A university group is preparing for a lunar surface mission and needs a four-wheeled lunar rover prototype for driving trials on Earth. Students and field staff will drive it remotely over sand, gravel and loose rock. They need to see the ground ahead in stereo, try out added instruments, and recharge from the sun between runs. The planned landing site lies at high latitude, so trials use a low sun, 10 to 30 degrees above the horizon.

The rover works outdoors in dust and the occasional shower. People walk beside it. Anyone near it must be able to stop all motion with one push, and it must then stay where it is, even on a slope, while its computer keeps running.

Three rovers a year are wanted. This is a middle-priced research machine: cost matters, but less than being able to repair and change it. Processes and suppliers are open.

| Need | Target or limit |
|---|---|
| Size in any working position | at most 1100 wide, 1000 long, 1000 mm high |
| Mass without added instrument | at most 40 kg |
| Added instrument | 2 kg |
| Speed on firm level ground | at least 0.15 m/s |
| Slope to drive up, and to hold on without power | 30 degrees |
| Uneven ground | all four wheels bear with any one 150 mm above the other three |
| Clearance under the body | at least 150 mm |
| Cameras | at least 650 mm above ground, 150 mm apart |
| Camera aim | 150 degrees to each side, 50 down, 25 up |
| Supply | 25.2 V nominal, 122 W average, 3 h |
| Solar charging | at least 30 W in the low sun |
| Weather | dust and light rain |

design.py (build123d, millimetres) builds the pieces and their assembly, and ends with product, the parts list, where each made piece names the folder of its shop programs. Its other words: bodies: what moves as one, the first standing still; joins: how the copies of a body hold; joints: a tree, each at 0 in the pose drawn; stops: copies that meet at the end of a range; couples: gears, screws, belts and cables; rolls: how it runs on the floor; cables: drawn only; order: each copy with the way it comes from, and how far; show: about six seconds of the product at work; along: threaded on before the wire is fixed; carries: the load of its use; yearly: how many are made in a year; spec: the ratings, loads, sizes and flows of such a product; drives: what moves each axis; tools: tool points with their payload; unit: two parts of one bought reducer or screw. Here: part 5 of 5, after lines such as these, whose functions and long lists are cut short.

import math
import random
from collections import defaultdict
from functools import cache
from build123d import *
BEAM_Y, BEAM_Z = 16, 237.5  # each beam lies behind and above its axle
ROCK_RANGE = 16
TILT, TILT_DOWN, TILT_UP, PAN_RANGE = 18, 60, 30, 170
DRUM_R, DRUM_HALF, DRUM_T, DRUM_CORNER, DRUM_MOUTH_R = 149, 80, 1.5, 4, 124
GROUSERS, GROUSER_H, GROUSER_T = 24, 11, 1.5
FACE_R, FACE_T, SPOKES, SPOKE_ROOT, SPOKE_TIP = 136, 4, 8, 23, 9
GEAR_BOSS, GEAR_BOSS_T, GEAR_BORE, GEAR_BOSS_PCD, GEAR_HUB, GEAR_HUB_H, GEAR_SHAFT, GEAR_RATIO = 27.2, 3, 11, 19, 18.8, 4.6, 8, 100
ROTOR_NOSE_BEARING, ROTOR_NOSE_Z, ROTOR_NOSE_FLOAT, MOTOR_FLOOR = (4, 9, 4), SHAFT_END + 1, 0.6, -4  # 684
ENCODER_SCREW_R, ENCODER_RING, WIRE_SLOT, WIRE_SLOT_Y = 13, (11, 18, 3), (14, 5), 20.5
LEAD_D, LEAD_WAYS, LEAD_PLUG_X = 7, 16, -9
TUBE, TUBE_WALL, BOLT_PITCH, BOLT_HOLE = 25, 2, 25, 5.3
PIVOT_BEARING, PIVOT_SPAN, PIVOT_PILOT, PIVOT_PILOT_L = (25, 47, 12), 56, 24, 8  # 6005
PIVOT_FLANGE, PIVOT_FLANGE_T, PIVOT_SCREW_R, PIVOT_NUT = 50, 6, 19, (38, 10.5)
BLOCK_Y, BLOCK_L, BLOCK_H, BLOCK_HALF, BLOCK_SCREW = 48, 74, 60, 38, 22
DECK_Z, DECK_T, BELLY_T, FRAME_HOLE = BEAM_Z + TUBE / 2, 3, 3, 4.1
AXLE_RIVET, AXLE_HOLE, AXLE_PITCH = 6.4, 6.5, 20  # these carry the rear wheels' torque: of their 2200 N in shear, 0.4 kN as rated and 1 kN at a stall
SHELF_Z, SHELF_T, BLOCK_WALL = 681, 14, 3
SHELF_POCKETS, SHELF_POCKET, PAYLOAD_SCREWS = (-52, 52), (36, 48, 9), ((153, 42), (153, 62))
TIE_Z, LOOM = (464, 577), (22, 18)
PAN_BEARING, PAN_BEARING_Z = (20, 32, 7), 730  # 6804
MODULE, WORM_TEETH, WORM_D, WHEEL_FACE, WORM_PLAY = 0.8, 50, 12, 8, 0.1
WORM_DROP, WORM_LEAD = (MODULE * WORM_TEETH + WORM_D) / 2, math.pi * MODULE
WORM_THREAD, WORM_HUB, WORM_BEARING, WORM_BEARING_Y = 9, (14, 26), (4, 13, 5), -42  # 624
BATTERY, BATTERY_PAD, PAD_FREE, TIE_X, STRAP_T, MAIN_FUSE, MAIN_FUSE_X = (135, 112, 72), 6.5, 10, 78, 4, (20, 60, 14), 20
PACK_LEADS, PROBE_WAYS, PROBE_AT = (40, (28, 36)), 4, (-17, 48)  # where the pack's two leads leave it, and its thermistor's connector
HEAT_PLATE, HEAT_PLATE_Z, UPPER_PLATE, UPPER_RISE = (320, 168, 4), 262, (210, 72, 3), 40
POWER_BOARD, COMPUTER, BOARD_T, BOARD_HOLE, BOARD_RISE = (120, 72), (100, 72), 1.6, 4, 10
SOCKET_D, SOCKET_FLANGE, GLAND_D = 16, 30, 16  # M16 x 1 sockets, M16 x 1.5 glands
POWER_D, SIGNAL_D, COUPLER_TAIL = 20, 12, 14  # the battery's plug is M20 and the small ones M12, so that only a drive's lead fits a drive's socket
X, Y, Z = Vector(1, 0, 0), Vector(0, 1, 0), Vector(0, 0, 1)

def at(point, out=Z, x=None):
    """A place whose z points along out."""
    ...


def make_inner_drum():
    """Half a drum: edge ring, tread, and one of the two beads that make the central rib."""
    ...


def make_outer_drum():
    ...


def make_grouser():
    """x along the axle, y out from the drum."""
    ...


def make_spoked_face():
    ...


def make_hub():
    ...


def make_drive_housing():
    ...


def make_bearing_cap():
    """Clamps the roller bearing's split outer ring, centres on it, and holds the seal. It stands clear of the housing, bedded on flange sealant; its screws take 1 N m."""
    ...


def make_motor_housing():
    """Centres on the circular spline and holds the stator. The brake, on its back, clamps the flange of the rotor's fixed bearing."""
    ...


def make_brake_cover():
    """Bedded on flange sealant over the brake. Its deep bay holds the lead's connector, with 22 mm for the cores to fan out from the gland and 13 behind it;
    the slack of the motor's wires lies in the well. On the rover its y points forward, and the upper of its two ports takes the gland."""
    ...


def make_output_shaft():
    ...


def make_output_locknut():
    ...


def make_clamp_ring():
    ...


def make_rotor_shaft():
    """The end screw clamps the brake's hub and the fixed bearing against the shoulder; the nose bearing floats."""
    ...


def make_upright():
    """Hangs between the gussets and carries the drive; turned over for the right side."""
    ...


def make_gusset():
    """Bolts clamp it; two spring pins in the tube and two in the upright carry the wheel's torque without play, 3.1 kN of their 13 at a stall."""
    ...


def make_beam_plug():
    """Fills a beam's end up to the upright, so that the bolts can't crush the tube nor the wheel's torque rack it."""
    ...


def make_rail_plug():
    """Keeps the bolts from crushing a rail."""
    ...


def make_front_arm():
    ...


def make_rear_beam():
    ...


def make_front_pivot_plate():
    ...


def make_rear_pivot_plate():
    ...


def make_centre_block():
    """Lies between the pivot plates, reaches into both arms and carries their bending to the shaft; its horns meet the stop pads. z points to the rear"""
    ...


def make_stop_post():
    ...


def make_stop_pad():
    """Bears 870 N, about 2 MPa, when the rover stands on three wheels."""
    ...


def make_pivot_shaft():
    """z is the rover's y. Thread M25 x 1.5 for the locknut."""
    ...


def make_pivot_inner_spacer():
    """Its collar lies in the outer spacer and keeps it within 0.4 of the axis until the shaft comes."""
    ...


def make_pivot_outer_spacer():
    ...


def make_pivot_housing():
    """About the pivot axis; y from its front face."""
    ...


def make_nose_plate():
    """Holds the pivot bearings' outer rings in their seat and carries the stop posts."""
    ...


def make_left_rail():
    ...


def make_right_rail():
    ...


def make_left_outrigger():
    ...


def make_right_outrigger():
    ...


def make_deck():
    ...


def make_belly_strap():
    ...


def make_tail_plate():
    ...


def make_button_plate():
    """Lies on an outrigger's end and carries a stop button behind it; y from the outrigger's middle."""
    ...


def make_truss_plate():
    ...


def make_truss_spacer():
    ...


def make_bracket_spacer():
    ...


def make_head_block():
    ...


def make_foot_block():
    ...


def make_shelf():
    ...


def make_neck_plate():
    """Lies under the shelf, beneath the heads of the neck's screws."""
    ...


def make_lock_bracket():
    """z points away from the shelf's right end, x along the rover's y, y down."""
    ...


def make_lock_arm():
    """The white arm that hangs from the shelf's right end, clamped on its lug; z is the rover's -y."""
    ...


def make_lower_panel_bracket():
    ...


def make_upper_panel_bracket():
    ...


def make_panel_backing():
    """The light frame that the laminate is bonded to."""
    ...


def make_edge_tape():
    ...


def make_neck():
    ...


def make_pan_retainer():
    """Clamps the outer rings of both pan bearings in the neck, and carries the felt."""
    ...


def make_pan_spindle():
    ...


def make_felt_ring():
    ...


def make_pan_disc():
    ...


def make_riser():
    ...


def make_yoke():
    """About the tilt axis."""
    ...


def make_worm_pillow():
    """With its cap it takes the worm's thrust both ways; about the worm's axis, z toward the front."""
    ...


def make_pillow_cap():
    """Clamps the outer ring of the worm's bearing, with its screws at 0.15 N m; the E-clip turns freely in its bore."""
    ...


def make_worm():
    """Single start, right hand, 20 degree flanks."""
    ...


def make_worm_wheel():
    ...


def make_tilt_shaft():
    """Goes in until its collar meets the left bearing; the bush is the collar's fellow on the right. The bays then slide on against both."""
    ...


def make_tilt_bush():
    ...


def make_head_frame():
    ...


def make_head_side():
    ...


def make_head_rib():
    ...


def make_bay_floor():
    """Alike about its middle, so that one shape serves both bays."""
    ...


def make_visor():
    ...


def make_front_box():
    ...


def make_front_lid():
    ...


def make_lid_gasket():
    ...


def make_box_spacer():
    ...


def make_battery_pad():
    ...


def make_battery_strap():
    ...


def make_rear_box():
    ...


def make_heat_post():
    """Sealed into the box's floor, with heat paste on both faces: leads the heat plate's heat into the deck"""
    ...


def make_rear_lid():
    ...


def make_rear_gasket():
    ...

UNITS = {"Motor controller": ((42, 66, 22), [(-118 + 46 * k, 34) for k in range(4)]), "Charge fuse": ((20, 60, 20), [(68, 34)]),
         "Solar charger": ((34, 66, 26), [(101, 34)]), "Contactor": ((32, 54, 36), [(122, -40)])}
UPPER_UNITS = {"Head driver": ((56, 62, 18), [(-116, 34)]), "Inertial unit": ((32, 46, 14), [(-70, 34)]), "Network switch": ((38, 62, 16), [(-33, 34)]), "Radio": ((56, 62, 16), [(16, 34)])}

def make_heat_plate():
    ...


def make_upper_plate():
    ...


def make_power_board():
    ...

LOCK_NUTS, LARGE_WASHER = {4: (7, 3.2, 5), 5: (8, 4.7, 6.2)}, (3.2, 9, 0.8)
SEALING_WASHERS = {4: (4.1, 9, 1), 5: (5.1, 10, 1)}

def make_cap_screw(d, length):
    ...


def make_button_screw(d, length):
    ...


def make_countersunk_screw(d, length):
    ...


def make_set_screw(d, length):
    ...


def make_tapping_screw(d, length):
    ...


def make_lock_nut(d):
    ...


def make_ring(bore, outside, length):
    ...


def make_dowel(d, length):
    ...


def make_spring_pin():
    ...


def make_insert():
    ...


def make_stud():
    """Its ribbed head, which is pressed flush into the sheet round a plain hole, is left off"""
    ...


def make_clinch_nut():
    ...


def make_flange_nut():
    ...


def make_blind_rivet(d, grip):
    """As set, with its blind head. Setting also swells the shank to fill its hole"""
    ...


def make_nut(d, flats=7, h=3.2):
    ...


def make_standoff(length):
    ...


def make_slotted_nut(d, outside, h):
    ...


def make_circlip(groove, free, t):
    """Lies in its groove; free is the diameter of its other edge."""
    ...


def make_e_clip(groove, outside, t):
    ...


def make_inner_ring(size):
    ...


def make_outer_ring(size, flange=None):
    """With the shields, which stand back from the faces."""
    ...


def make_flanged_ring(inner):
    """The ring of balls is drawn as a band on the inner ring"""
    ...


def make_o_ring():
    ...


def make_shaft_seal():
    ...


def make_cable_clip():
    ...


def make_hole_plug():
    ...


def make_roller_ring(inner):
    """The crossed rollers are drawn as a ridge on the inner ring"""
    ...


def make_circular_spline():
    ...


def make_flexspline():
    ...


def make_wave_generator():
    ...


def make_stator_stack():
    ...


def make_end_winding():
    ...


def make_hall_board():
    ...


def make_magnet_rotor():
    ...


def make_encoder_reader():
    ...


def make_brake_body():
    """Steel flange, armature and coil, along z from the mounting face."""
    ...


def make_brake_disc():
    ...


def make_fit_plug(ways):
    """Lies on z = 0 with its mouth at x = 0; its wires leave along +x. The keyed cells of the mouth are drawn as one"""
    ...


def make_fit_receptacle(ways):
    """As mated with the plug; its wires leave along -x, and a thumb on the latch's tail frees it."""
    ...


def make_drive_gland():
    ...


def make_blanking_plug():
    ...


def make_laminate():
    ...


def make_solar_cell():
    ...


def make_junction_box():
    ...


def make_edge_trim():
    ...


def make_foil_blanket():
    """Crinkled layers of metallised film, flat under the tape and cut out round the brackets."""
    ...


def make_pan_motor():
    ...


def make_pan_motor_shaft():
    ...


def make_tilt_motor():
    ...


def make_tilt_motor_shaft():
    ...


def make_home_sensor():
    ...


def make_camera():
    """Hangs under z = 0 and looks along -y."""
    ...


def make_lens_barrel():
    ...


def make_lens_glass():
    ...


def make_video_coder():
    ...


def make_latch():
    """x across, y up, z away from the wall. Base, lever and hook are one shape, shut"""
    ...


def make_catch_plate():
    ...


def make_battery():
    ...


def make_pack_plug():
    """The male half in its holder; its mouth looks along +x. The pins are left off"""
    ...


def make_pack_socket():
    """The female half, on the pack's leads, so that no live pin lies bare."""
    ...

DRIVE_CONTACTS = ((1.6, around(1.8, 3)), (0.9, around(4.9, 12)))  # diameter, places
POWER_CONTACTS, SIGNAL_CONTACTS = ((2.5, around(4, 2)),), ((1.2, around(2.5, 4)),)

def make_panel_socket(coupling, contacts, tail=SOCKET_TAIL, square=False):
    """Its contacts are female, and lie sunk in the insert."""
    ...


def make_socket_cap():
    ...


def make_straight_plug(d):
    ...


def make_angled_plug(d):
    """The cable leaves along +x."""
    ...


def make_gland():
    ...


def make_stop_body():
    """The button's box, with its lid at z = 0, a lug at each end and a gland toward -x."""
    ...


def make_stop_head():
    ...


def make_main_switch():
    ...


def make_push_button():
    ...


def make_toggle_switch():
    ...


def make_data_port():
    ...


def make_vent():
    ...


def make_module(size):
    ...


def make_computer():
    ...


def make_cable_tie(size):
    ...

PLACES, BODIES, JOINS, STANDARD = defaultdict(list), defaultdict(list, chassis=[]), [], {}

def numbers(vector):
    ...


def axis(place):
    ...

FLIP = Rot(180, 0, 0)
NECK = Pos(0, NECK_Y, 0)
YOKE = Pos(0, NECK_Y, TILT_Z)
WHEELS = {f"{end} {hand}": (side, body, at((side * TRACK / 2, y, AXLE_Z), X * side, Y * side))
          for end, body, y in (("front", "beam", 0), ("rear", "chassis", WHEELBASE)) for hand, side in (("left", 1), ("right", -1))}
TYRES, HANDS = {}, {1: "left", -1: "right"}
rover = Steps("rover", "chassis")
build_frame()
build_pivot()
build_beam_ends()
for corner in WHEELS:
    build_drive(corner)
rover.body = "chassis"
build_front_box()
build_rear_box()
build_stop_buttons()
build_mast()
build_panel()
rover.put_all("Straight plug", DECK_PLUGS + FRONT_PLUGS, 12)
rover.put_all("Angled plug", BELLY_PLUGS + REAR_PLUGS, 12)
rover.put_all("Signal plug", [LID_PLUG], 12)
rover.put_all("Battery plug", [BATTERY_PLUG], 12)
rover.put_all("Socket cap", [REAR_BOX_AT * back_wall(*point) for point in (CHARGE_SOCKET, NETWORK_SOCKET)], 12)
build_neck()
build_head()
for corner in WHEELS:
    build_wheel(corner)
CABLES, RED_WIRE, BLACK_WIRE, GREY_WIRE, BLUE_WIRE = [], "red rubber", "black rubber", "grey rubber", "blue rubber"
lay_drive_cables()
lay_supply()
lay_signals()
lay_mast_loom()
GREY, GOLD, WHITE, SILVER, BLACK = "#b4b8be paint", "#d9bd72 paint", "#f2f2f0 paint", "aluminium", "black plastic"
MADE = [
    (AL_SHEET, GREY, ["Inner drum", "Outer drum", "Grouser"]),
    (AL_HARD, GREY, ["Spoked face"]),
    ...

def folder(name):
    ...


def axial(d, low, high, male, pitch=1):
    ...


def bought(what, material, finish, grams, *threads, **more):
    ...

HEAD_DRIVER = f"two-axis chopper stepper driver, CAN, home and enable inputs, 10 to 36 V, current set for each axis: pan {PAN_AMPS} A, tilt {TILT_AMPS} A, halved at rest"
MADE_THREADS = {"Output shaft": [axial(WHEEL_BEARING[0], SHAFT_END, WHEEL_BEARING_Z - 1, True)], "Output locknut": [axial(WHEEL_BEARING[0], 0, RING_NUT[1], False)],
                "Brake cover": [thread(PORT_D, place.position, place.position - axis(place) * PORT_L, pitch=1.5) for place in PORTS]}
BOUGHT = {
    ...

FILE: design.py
    "Motor controller": bought("brushless motor controller, CAN, Hall, encoder and enable inputs, brake output, 10 to 36 V, 5 A, 10 A peak", "aluminium", "#30343a paint", 70),
    "Main fuse": bought("blade fuse 15 A 32 V in a screw-down holder", "PA6", BLACK, 22),
    "Charge fuse": bought("blade fuse 5 A 32 V in a screw-down holder", "PA6", BLACK, 22),
    "Solar charger": bought("solar boost charge controller with reverse blocking, 29.4 V 3 A", "aluminium", "#2a5db0 paint", 90),
    "Contactor": bought("contactor 32 V 30 A with an auxiliary contact, coil 18 to 32 V 2 W", "PA6", BLACK, 70),
    "Head driver": bought(HEAD_DRIVER, "aluminium", "#30343a paint", 55),
    "Inertial unit": bought("inertial measurement unit, 5 V 0.3 W", "aluminium", "#d8701c paint", 25),
    "Radio": bought("radio modem 2.4 GHz with internal aerial, Ethernet, 12 V 5 W", "aluminium", SILVER, 75),
    "Network switch": bought("embedded Ethernet switch, 5 ports, 12 V 2 W", "aluminium", "#30343a paint", 45),
    "Computer": bought("single-board computer, Pico-ITX 100 x 72, with aluminium heat spreader, CAN, Ethernet, USB, 5 V 12 W", "glass-epoxy board", "#1c6a3a plastic", 190),
    **{name: bought(f"hexagon standoff M3 x {length} with a 6 mm stud, brass", "brass", "brass", 0.22 * length, axial(3, -6, 0, True, 0.5), axial(3, length - 6, length, False, 0.5))
       for name, length in (("Board standoff", BOARD_RISE), ("Plate standoff", UPPER_RISE))},
}

WHEEL_SPEED = 66  # degrees a second: 0.18 m/s over the grousers


def hinge(name, carrier, body, place, **more):
    return {"name": name, "type": "hinge", "on": carrier, "moves": body, "at": numbers(place.position), "axis": numbers(axis(place)), **more}


def axle(name):
    side, _, frame = WHEELS[name]
    return frame if side > 0 else frame * FLIP  # a positive turn drives forward


product = {
    "name": "Four-wheeled lunar rover prototype",
    "yearly": 3,
    "pieces": {**{name: {"folder": folder(name), "material": material, "finish": finish, **({"threads": MADE_THREADS[name]} if name in MADE_THREADS else {})}
                  for material, finish, names in MADE for name in names}, **BOUGHT, **STANDARD},
    "bodies": dict(BODIES),
    "joins": JOINS,
    "joints": [
        hinge("rock", "chassis", "beam", at((0, BLOCK_Y, BEAM_Z), Y), range=[-ROCK_RANGE, ROCK_RANGE], holds_by="load"),  # the ground moves it
        *[hinge(name, body, f"{name} wheel", axle(name)) for name, (_, body, _) in WHEELS.items()],
        *[hinge(f"{name} motor", body, f"{name} rotor", axle(name)) for name, (_, body, _) in WHEELS.items()],
        hinge("pan", "chassis", "yoke", NECK * Pos(0, 0, PAN_BEARING_Z), range=[-PAN_RANGE, PAN_RANGE]),
        hinge("tilt", "yoke", "head", YOKE * at((0, 0, 0), X), range=[-TILT_UP - TILT, TILT_DOWN - TILT]),
        hinge("tilt motor", "yoke", "worm", YOKE * at((0, 0, -WORM_DROP), Y)),
    ],
    "stops": [{"joint": "rock", "at": s * ROCK_RANGE, "between": ["Centre block-1", "Stop pad-1"]} for s in (1, -1)],
    "couples": [
        *[{"follows": f"{name} motor", "drive": name, "ratio": -GEAR_RATIO, "between": [f"Wave generator-{k}", f"Flexspline-{k}"], "unit": True} for k, name in enumerate(WHEELS, 1)],
        {"follows": "tilt motor", "drive": "tilt", "ratio": -WORM_TEETH, "between": ["Worm-1", "Worm wheel-1"]},
    ],
    "drives": [  # a wheel's: the motor's 0.25 and 0.6 N m through 100 to 1, at 70 per cent
        *[{"joint": name, "by": [f"Stator stack-{k}", f"Magnet rotor-{k}"], "rated": 17, "peak": 42, "speed": WHEEL_SPEED, "brake": True} for k, name in enumerate(WHEELS, 1)],
        {"joint": "pan", "by": ["Pan gearmotor-1", "Pan gearmotor shaft-1"], "rated": 1, "peak": 1, "speed": 30},
        {"joint": "tilt", "by": ["Tilt motor-1", "Tilt motor shaft-1"], "rated": 1.5, "peak": 1.8, "speed": 30},
    ],
    "tools": [{"on": "Shelf-1", "at": [*PAYLOAD_SCREWS[0], SHELF_Z], "payload_kg": 2}],  # there is no arm; added sensors are bolted on here, under the shelf
    "rolls": {"along": [0, -1, 0], "wheels": [[name, *TYRES[name]] for name in WHEELS]},
    # Rails
    #   battery, 25.2 V (29.4 full), 15 A: pack with its protection -> XT60 plug -> 15 A main fuse on its strap -> M20 socket and plug -> gland -> main switch -> power board
    #   charge, 29.4 V 3 A: panel (22 V 1.7 A) -> charger, or a mains charger at the capped inlet -> 5 A charge fuse -> the pack's side of the main switch.
    #     Switched off, the board is dead and all of the panel's 36 W go into the pack
    #   motor bus, 25.2 V 13 A at peak: battery rail -> contactor -> four 7 A fuses for the wheels and 2 A for the head driver, which passes it on to both home sensors.
    #     A diode returns what the motors generate to the battery rail, and a suppressor clamps the bus when that too is switched off
    #   12 V 3 A, from the board's converter: radio, network switch, and up the mast both video coders and cameras
    #   5 V 3 A, from the board's converter: computer and inertial unit. Both converters and the contactor's coil lie behind a 4 A fuse
    # Stop: one contact of each stop button, the two in series, feeds the coil, which the black button pulls in and the contactor's auxiliary contact holds; so either stop
    #   cuts all six drives, and twisting it out starts nothing. Their other contacts, in series too, go to the computer's header, and with the CAN cable to every driver's enable input
    # Drivers and inputs
    #   each wheel motor (3.6 A in a phase at peak) and its brake (0.13 A): a motor controller of its own (10 A at peak), by one hybrid lead. Its twelve signal cores are
    #     5 V, ground, three Hall sensors, thermistor, encoder A, B and index, two for the brake, and the screen. Under the brake cover they take 15 of a connector's 16 ways (5 A each).
    #     The front leads pass the deck by couplers
    #   pan and tilt steppers and their home sensors: a channel each of the head driver, by two cables of the mast loom. Each channel chops at its own motor's rated
    #     current (0.3 and 0.67 A) and halves it at rest, so that a 40 ohm phase of the pan motor takes its rated 3.6 W while it turns and 0.9 W while it holds
    #   cameras: a video coder each, with its own cable down the loom to the network switch, which also joins radio, service socket and the computer's network socket
    #   battery thermistor (by a plug inside the front box and the socket in its lid), toggle and red button: the computer's header, whose CAN bus joins all drivers. Data port: the computer's USB socket
    # Brakes: without power each holds 32 N m at its wheel, where a slope of 30 degrees asks 14 at most; the worm holds the head.
    # No fan: the computer and the drivers lie on the heat plate, whose 30 W pass through four aluminium posts into deck and frame, at about 15 K.
    # A cable of several cores is drawn as one
    "cables": CABLES,
    "order": rover.steps,
    "show": [
        {"move": {"roll": 600}, "seconds": 2},
        {"move": {"pan": 60, "tilt": -40}, "seconds": 1.2},
        {"move": {"pan": -120, "tilt": 30}, "seconds": 1.8},
        {"move": {"roll": 1000, "pan": 0, "tilt": 0}, "seconds": 1.5},
    ],
    "carries": [{"on": ["Shelf-1"], "newtons": 20}],
    "spec": {"grams": 33300, "volts": 25.2, "watts": 122, "run_hours": 3},
}

if __name__ == "__main__":
    def copies(name, piece):
        return [place * piece for place in PLACES[name]]

    assembly = Compound(children=[
        *copies("Inner drum", make_inner_drum()),  # Inner drum
        *copies("Outer drum", make_outer_drum()),  # Outer drum
        *copies("Grouser", make_grouser()),  # Grouser
        *copies("Spoked face", make_spoked_face()),  # Spoked face
        *copies("Hub", make_hub()),  # Hub
        *copies("Drive housing", make_drive_housing()),  # Drive housing
        *copies("Bearing cap", make_bearing_cap()),  # Bearing cap
        *copies("Motor housing", make_motor_housing()),  # Motor housing
        *copies("Brake cover", make_brake_cover()),  # Brake cover
        *copies("Upright", make_upright()),  # Upright
        *copies("Gusset", make_gusset()),  # Gusset
        *copies("Front arm", make_front_arm()),  # Front arm
        *copies("Rear beam", make_rear_beam()),  # Rear beam
        *copies("Front pivot plate", make_front_pivot_plate()),  # Front pivot plate
        *copies("Rear pivot plate", make_rear_pivot_plate()),  # Rear pivot plate
        *copies("Pivot housing", make_pivot_housing()),  # Pivot housing
        *copies("Nose plate", make_nose_plate()),  # Nose plate
        *copies("Left rail", make_left_rail()),  # Left rail
        *copies("Right rail", make_right_rail()),  # Right rail
        *copies("Left outrigger", make_left_outrigger()),  # Left outrigger
        *copies("Right outrigger", make_right_outrigger()),  # Right outrigger
        *copies("Belly strap", make_belly_strap()),  # Belly strap
        *copies("Tail plate", make_tail_plate()),  # Tail plate
        *copies("Button plate", make_button_plate()),  # Button plate
        *copies("Truss plate", make_truss_plate()),  # Truss plate
        *copies("Deck", make_deck()),  # Deck
        *copies("Shelf", make_shelf()),  # Shelf
        *copies("Neck plate", make_neck_plate()),  # Neck plate
        *copies("Neck", make_neck()),  # Neck
        *copies("Pan retainer", make_pan_retainer()),  # Pan retainer
        *copies("Lock bracket", make_lock_bracket()),  # Lock bracket
        *copies("Beam plug", make_beam_plug()),  # Beam plug
        *copies("Rail plug", make_rail_plug()),  # Rail plug
        *copies("Centre block", make_centre_block()),  # Centre block
        *copies("Pivot inner spacer", make_pivot_inner_spacer()),  # Pivot inner spacer
        *copies("Pivot outer spacer", make_pivot_outer_spacer()),  # Pivot outer spacer
        *copies("Truss spacer", make_truss_spacer()),  # Truss spacer
        *copies("Bracket spacer", make_bracket_spacer()),  # Bracket spacer
        *copies("Head block", make_head_block()),  # Head block
        *copies("Foot block", make_foot_block()),  # Foot block
        *copies("Pan disc", make_pan_disc()),  # Pan disc
        *copies("Riser", make_riser()),  # Riser
        *copies("Yoke", make_yoke()),  # Yoke
        *copies("Tilt bush", make_tilt_bush()),  # Tilt bush
        *copies("Head frame", make_head_frame()),  # Head frame
        *copies("Head side", make_head_side()),  # Head side
        *copies("Head rib", make_head_rib()),  # Head rib
        *copies("Bay floor", make_bay_floor()),  # Bay floor
        *copies("Box spacer", make_box_spacer()),  # Box spacer
        *copies("Battery strap", make_battery_strap()),  # Battery strap
        *copies("Heat plate", make_heat_plate()),  # Heat plate
        *copies("Heat post", make_heat_post()),  # Heat post
        *copies("Upper plate", make_upper_plate()),  # Upper plate
        *copies("Panel backing", make_panel_backing()),  # Panel backing
        *copies("Lower panel bracket", make_lower_panel_bracket()),  # Lower panel bracket
        *copies("Upper panel bracket", make_upper_panel_bracket()),  # Upper panel bracket
        *copies("Visor", make_visor()),  # Visor
        *copies("Pan spindle", make_pan_spindle()),  # Pan spindle
        *copies("Output shaft", make_output_shaft()),  # Output shaft
        *copies("Output locknut", make_output_locknut()),  # Output locknut
        *copies("Rotor shaft", make_rotor_shaft()),  # Rotor shaft
        *copies("Clamp ring", make_clamp_ring()),  # Clamp ring
        *copies("Pivot shaft", make_pivot_shaft()),  # Pivot shaft
        *copies("Stop post", make_stop_post()),  # Stop post

        *copies("Tilt shaft", make_tilt_shaft()),  # Tilt shaft
        *copies("Worm", make_worm()),  # Worm
        *copies("Worm wheel", make_worm_wheel()),  # Worm wheel
        *copies("Worm pillow", make_worm_pillow()),  # Worm pillow
        *copies("Pillow cap", make_pillow_cap()),  # Pillow cap
        *copies("Front box", make_front_box()),  # Front box
        *copies("Front lid", make_front_lid()),  # Front lid
        *copies("Rear box", make_rear_box()),  # Rear box
        *copies("Rear lid", make_rear_lid()),  # Rear lid
        *copies("Lock arm", make_lock_arm()),  # Lock arm
        *copies("Stop pad", make_stop_pad()),  # Stop pad
        *copies("Lid gasket", make_lid_gasket()),  # Lid gasket
        *copies("Rear gasket", make_rear_gasket()),  # Rear gasket
        *copies("Battery pad", make_battery_pad()),  # Battery pad
        *copies("Felt ring", make_felt_ring()),  # Felt ring
        *copies("Edge tape", make_edge_tape()),  # Edge tape
        *copies("Power board", make_power_board()),  # Power board
        *copies("Roller bearing inner ring", make_roller_ring(inner=True)),  # Roller bearing inner ring
        *copies("Roller bearing outer ring", make_roller_ring(inner=False)),  # Roller bearing outer ring
        *copies("Bearing F688 inner ring", make_flanged_ring(inner=True)),  # Bearing F688 inner ring
        *copies("Bearing F688 outer ring", make_flanged_ring(inner=False)),  # Bearing F688 outer ring
        *copies("Bearing 684 inner ring", make_inner_ring(ROTOR_NOSE_BEARING)),  # Bearing 684 inner ring
        *copies("Bearing 684 outer ring", make_outer_ring(ROTOR_NOSE_BEARING)),  # Bearing 684 outer ring
        *copies("Bearing 6005 inner ring", make_inner_ring(PIVOT_BEARING)),  # Bearing 6005 inner ring
        *copies("Bearing 6005 outer ring", make_outer_ring(PIVOT_BEARING)),  # Bearing 6005 outer ring
        *copies("Bearing 6804 inner ring", make_inner_ring(PAN_BEARING)),  # Bearing 6804 inner ring
        *copies("Bearing 6804 outer ring", make_outer_ring(PAN_BEARING)),  # Bearing 6804 outer ring
        *copies("Bearing 624 inner ring", make_inner_ring(WORM_BEARING)),  # Bearing 624 inner ring
        *copies("Bearing 624 outer ring", make_outer_ring(WORM_BEARING)),  # Bearing 624 outer ring
        *copies("Tread rivet", make_blind_rivet(2.4, DRUM_T + GROUSER_T)),  # Tread rivet
        *copies("Rim rivet", make_blind_rivet(3.2, DRUM_T + FACE_T)),  # Rim rivet
        *copies("Frame rivet", make_blind_rivet(4, DECK_T + TUBE_WALL)),  # Frame rivet
        *copies("Axle rivet", make_blind_rivet(AXLE_RIVET, DECK_T + TUBE_WALL)),  # Axle rivet
        *copies("Spring pin", make_spring_pin()),  # Spring pin
        *copies("Circlip 20", make_circlip(19, 23.6, 1.2)),  # Circlip 20
        *copies("Shaft seal", make_shaft_seal()),  # Shaft seal
        *copies("O-ring", make_o_ring()),  # O-ring
        *copies("Large washer M3", make_ring(*LARGE_WASHER)),  # Large washer M3
        *copies("Flange nut M4", make_flange_nut()),  # Flange nut M4
        *copies("Sealing washer M4", make_ring(*SEALING_WASHERS[4])),  # Sealing washer M4
        *copies("Sealing washer M5", make_ring(*SEALING_WASHERS[5])),  # Sealing washer M5
        *copies("Pivot locknut", make_slotted_nut(PIVOT_BEARING[0], *PIVOT_NUT)),  # Pivot locknut
        *copies("Circular spline", make_circular_spline()),  # Circular spline
        *copies("Flexspline", make_flexspline()),  # Flexspline
        *copies("Wave generator", make_wave_generator()),  # Wave generator
        *copies("Stator stack", make_stator_stack()),  # Stator stack
        *copies("End winding", make_end_winding()),  # End winding
        *copies("Hall board", make_hall_board()),  # Hall board
        *copies("Magnet rotor", make_magnet_rotor()),  # Magnet rotor
        *copies("Encoder ring", make_ring(*ENCODER_RING)),  # Encoder ring
        *copies("Encoder reader", make_encoder_reader()),  # Encoder reader
        *copies("Brake body", make_brake_body()),  # Brake body
        *copies("Brake disc", make_brake_disc()),  # Brake disc
        *copies("Lead connector", make_fit_plug(LEAD_WAYS)),  # Lead connector
        *copies("Motor plug", make_fit_receptacle(LEAD_WAYS)),  # Motor plug
        *copies("Drive gland", make_drive_gland()),  # Drive gland
        *copies("Blanking plug", make_blanking_plug()),  # Blanking plug
        *copies("Solar laminate", make_laminate()),  # Solar laminate
        *copies("Solar cell", make_solar_cell()),  # Solar cell
        *copies("Junction box", make_junction_box()),  # Junction box
        *copies("Edge trim", make_edge_trim()),  # Edge trim
        *copies("Foil blanket", make_foil_blanket()),  # Foil blanket
        *copies("Cable tie", make_cable_tie(LOOM)),  # Cable tie
        *copies("Pan gearmotor", make_pan_motor()),  # Pan gearmotor
        *copies("Pan gearmotor shaft", make_pan_motor_shaft()),  # Pan gearmotor shaft
        *copies("Tilt motor", make_tilt_motor()),  # Tilt motor
        *copies("Tilt motor shaft", make_tilt_motor_shaft()),  # Tilt motor shaft
        *copies("Home sensor", make_home_sensor()),  # Home sensor
        *copies("Sensor nut", make_nut(5, 8, 3)),  # Sensor nut
        *copies("Camera", make_camera()),  # Camera
        *copies("Lens barrel", make_lens_barrel()),  # Lens barrel
        *copies("Lens glass", make_lens_glass()),  # Lens glass
        *copies("Video coder", make_video_coder()),  # Video coder
        *copies("Cable clip", make_cable_clip()),  # Cable clip
        *copies("Hole plug", make_hole_plug()),  # Hole plug
        *copies("Draw latch", make_latch()),  # Draw latch
        *copies("Catch plate", make_catch_plate()),  # Catch plate
        *copies("Battery", make_battery()),  # Battery
        *copies("Pack plug", make_pack_plug()),  # Pack plug
        *copies("Pack socket", make_pack_socket()),  # Pack socket
        *copies("Thermistor connector", make_fit_plug(PROBE_WAYS)),  # Thermistor connector
        *copies("Thermistor plug", make_fit_receptacle(PROBE_WAYS)),  # Thermistor plug
        *copies("Panel socket", make_panel_socket(SOCKET_D, DRIVE_CONTACTS, square=True)),  # Panel socket
        *copies("Deck coupler", make_panel_socket(SOCKET_D, DRIVE_CONTACTS, COUPLER_TAIL)),  # Deck coupler
        *copies("Straight plug", make_straight_plug(SOCKET_D)),  # Straight plug
        *copies("Angled plug", make_angled_plug(SOCKET_D)),  # Angled plug
        *copies("Battery socket", make_panel_socket(POWER_D, POWER_CONTACTS)),  # Battery socket
        *copies("Battery plug", make_straight_plug(POWER_D)),  # Battery plug
        *copies("Battery socket nut", make_nut(POWER_D, 24, 3)),  # Battery socket nut
        *copies("Signal socket", make_panel_socket(SIGNAL_D, SIGNAL_CONTACTS)),  # Signal socket
        *copies("Charge socket", make_panel_socket(SIGNAL_D, SIGNAL_CONTACTS, square=True)),  # Charge socket
        *copies("Network socket", make_panel_socket(SIGNAL_D, SIGNAL_CONTACTS, square=True)),  # Network socket
        *copies("Signal plug", make_angled_plug(SIGNAL_D)),  # Signal plug
        *copies("Socket cap", make_socket_cap()),  # Socket cap
        *copies("Panel nut", make_nut(SOCKET_D, 19, 3)),  # Panel nut
        *copies("Cable gland", make_gland()),  # Cable gland
        *copies("Gland nut", make_nut(GLAND_D, 22, 5)),  # Gland nut
        *copies("Stop button body", make_stop_body()),  # Stop button body
        *copies("Stop button head", make_stop_head()),  # Stop button head
        *copies("Main switch", make_main_switch()),  # Main switch
        *copies("Red button", make_push_button()),  # Red button
        *copies("Black button", make_push_button()),  # Black button
        *copies("Toggle switch", make_toggle_switch()),  # Toggle switch
        *copies("Data port", make_data_port()),  # Data port
        *copies("Vent", make_vent()),  # Vent
        *copies("Motor controller", make_module(UNITS["Motor controller"][0])),  # Motor controller
        *copies("Main fuse", make_module(MAIN_FUSE)),  # Main fuse
        *copies("Charge fuse", make_module(UNITS["Charge fuse"][0])),  # Charge fuse
        *copies("Solar charger", make_module(UNITS["Solar charger"][0])),  # Solar charger
        *copies("Contactor", make_module(UNITS["Contactor"][0])),  # Contactor
        *copies("Head driver", make_module(UPPER_UNITS["Head driver"][0])),  # Head driver
        *copies("Inertial unit", make_module(UPPER_UNITS["Inertial unit"][0])),  # Inertial unit
        *copies("Network switch", make_module(UPPER_UNITS["Network switch"][0])),  # Network switch
        *copies("Radio", make_module(UPPER_UNITS["Radio"][0])),  # Radio
        *copies("Computer", make_computer()),  # Computer
        *copies("Board standoff", make_standoff(BOARD_RISE)),  # Board standoff
        *copies("Plate standoff", make_standoff(UPPER_RISE)),  # Plate standoff
        *copies("Button screw M3x10", make_button_screw(3, 10)),  # Button screw M3x10
        *copies("Button screw M3x12", make_button_screw(3, 12)),  # Button screw M3x12
        *copies("Button screw M3x25", make_button_screw(3, 25)),  # Button screw M3x25
        *copies("Button screw M3x8", make_button_screw(3, 8)),  # Button screw M3x8
        *copies("Button screw M4x10", make_button_screw(4, 10)),  # Button screw M4x10
        *copies("Button screw M4x12", make_button_screw(4, 12)),  # Button screw M4x12
        *copies("Button screw M4x35", make_button_screw(4, 35)),  # Button screw M4x35
        *copies("Button screw M5x10", make_button_screw(5, 10)),  # Button screw M5x10
        *copies("Button screw M5x20", make_button_screw(5, 20)),  # Button screw M5x20
        *copies("Button screw M5x30", make_button_screw(5, 30)),  # Button screw M5x30
        *copies("Button screw M5x35", make_button_screw(5, 35)),  # Button screw M5x35
        *copies("Button screw M5x40", make_button_screw(5, 40)),  # Button screw M5x40
        *copies("Cap screw M2.5x16", make_cap_screw(2.5, 16)),  # Cap screw M2.5x16
        *copies("Cap screw M2.5x8", make_cap_screw(2.5, 8)),  # Cap screw M2.5x8
        *copies("Cap screw M2x6", make_cap_screw(2, 6)),  # Cap screw M2x6
        *copies("Cap screw M3x10", make_cap_screw(3, 10)),  # Cap screw M3x10
        *copies("Cap screw M3x12", make_cap_screw(3, 12)),  # Cap screw M3x12
        *copies("Cap screw M3x20", make_cap_screw(3, 20)),  # Cap screw M3x20
        *copies("Cap screw M3x5", make_cap_screw(3, 5)),  # Cap screw M3x5
        *copies("Cap screw M3x6", make_cap_screw(3, 6)),  # Cap screw M3x6
        *copies("Cap screw M3x8", make_cap_screw(3, 8)),  # Cap screw M3x8
        *copies("Cap screw M4x10", make_cap_screw(4, 10)),  # Cap screw M4x10
        *copies("Cap screw M4x16", make_cap_screw(4, 16)),  # Cap screw M4x16
        *copies("Cap screw M4x20", make_cap_screw(4, 20)),  # Cap screw M4x20
        *copies("Cap screw M4x40", make_cap_screw(4, 40)),  # Cap screw M4x40
        *copies("Cap screw M5x12", make_cap_screw(5, 12)),  # Cap screw M5x12
        *copies("Cap screw M5x16", make_cap_screw(5, 16)),  # Cap screw M5x16
        *copies("Cap screw M5x25", make_cap_screw(5, 25)),  # Cap screw M5x25
        *copies("Clinch nut M5", make_clinch_nut()),  # Clinch nut M5
        *copies("Countersunk screw M2x6", make_countersunk_screw(2, 6)),  # Countersunk screw M2x6
        *copies("Countersunk screw M3x8", make_countersunk_screw(3, 8)),  # Countersunk screw M3x8
        *copies("Dowel 3x16", make_dowel(3, 16)),  # Dowel 3x16
        *copies("Dowel 4x20", make_dowel(4, 20)),  # Dowel 4x20
        *copies("E-clip 3.2", make_e_clip(3.2, 7, 0.6)),  # E-clip 3.2
        *copies("E-clip 6", make_e_clip(6, 12, 0.7)),  # E-clip 6
        *copies("Insert M4x8", make_insert()),  # Insert M4x8
        *copies("Lock nut M4", make_lock_nut(4)),  # Lock nut M4
        *copies("Lock nut M5", make_lock_nut(5)),  # Lock nut M5
        *copies("Nut M4", make_nut(4)),  # Nut M4
        *copies("Set screw M3x4", make_set_screw(3, 4)),  # Set screw M3x4
        *copies("Set screw M3x6", make_set_screw(3, 6)),  # Set screw M3x6
        *copies("Set screw M4x6", make_set_screw(4, 6)),  # Set screw M4x6
        *copies("Stud M4x12", make_stud()),  # Stud M4x12
        *copies("Tapping screw 2.9x9.5", make_tapping_screw(2.9, 9.5)),  # Tapping screw 2.9x9.5
    ])
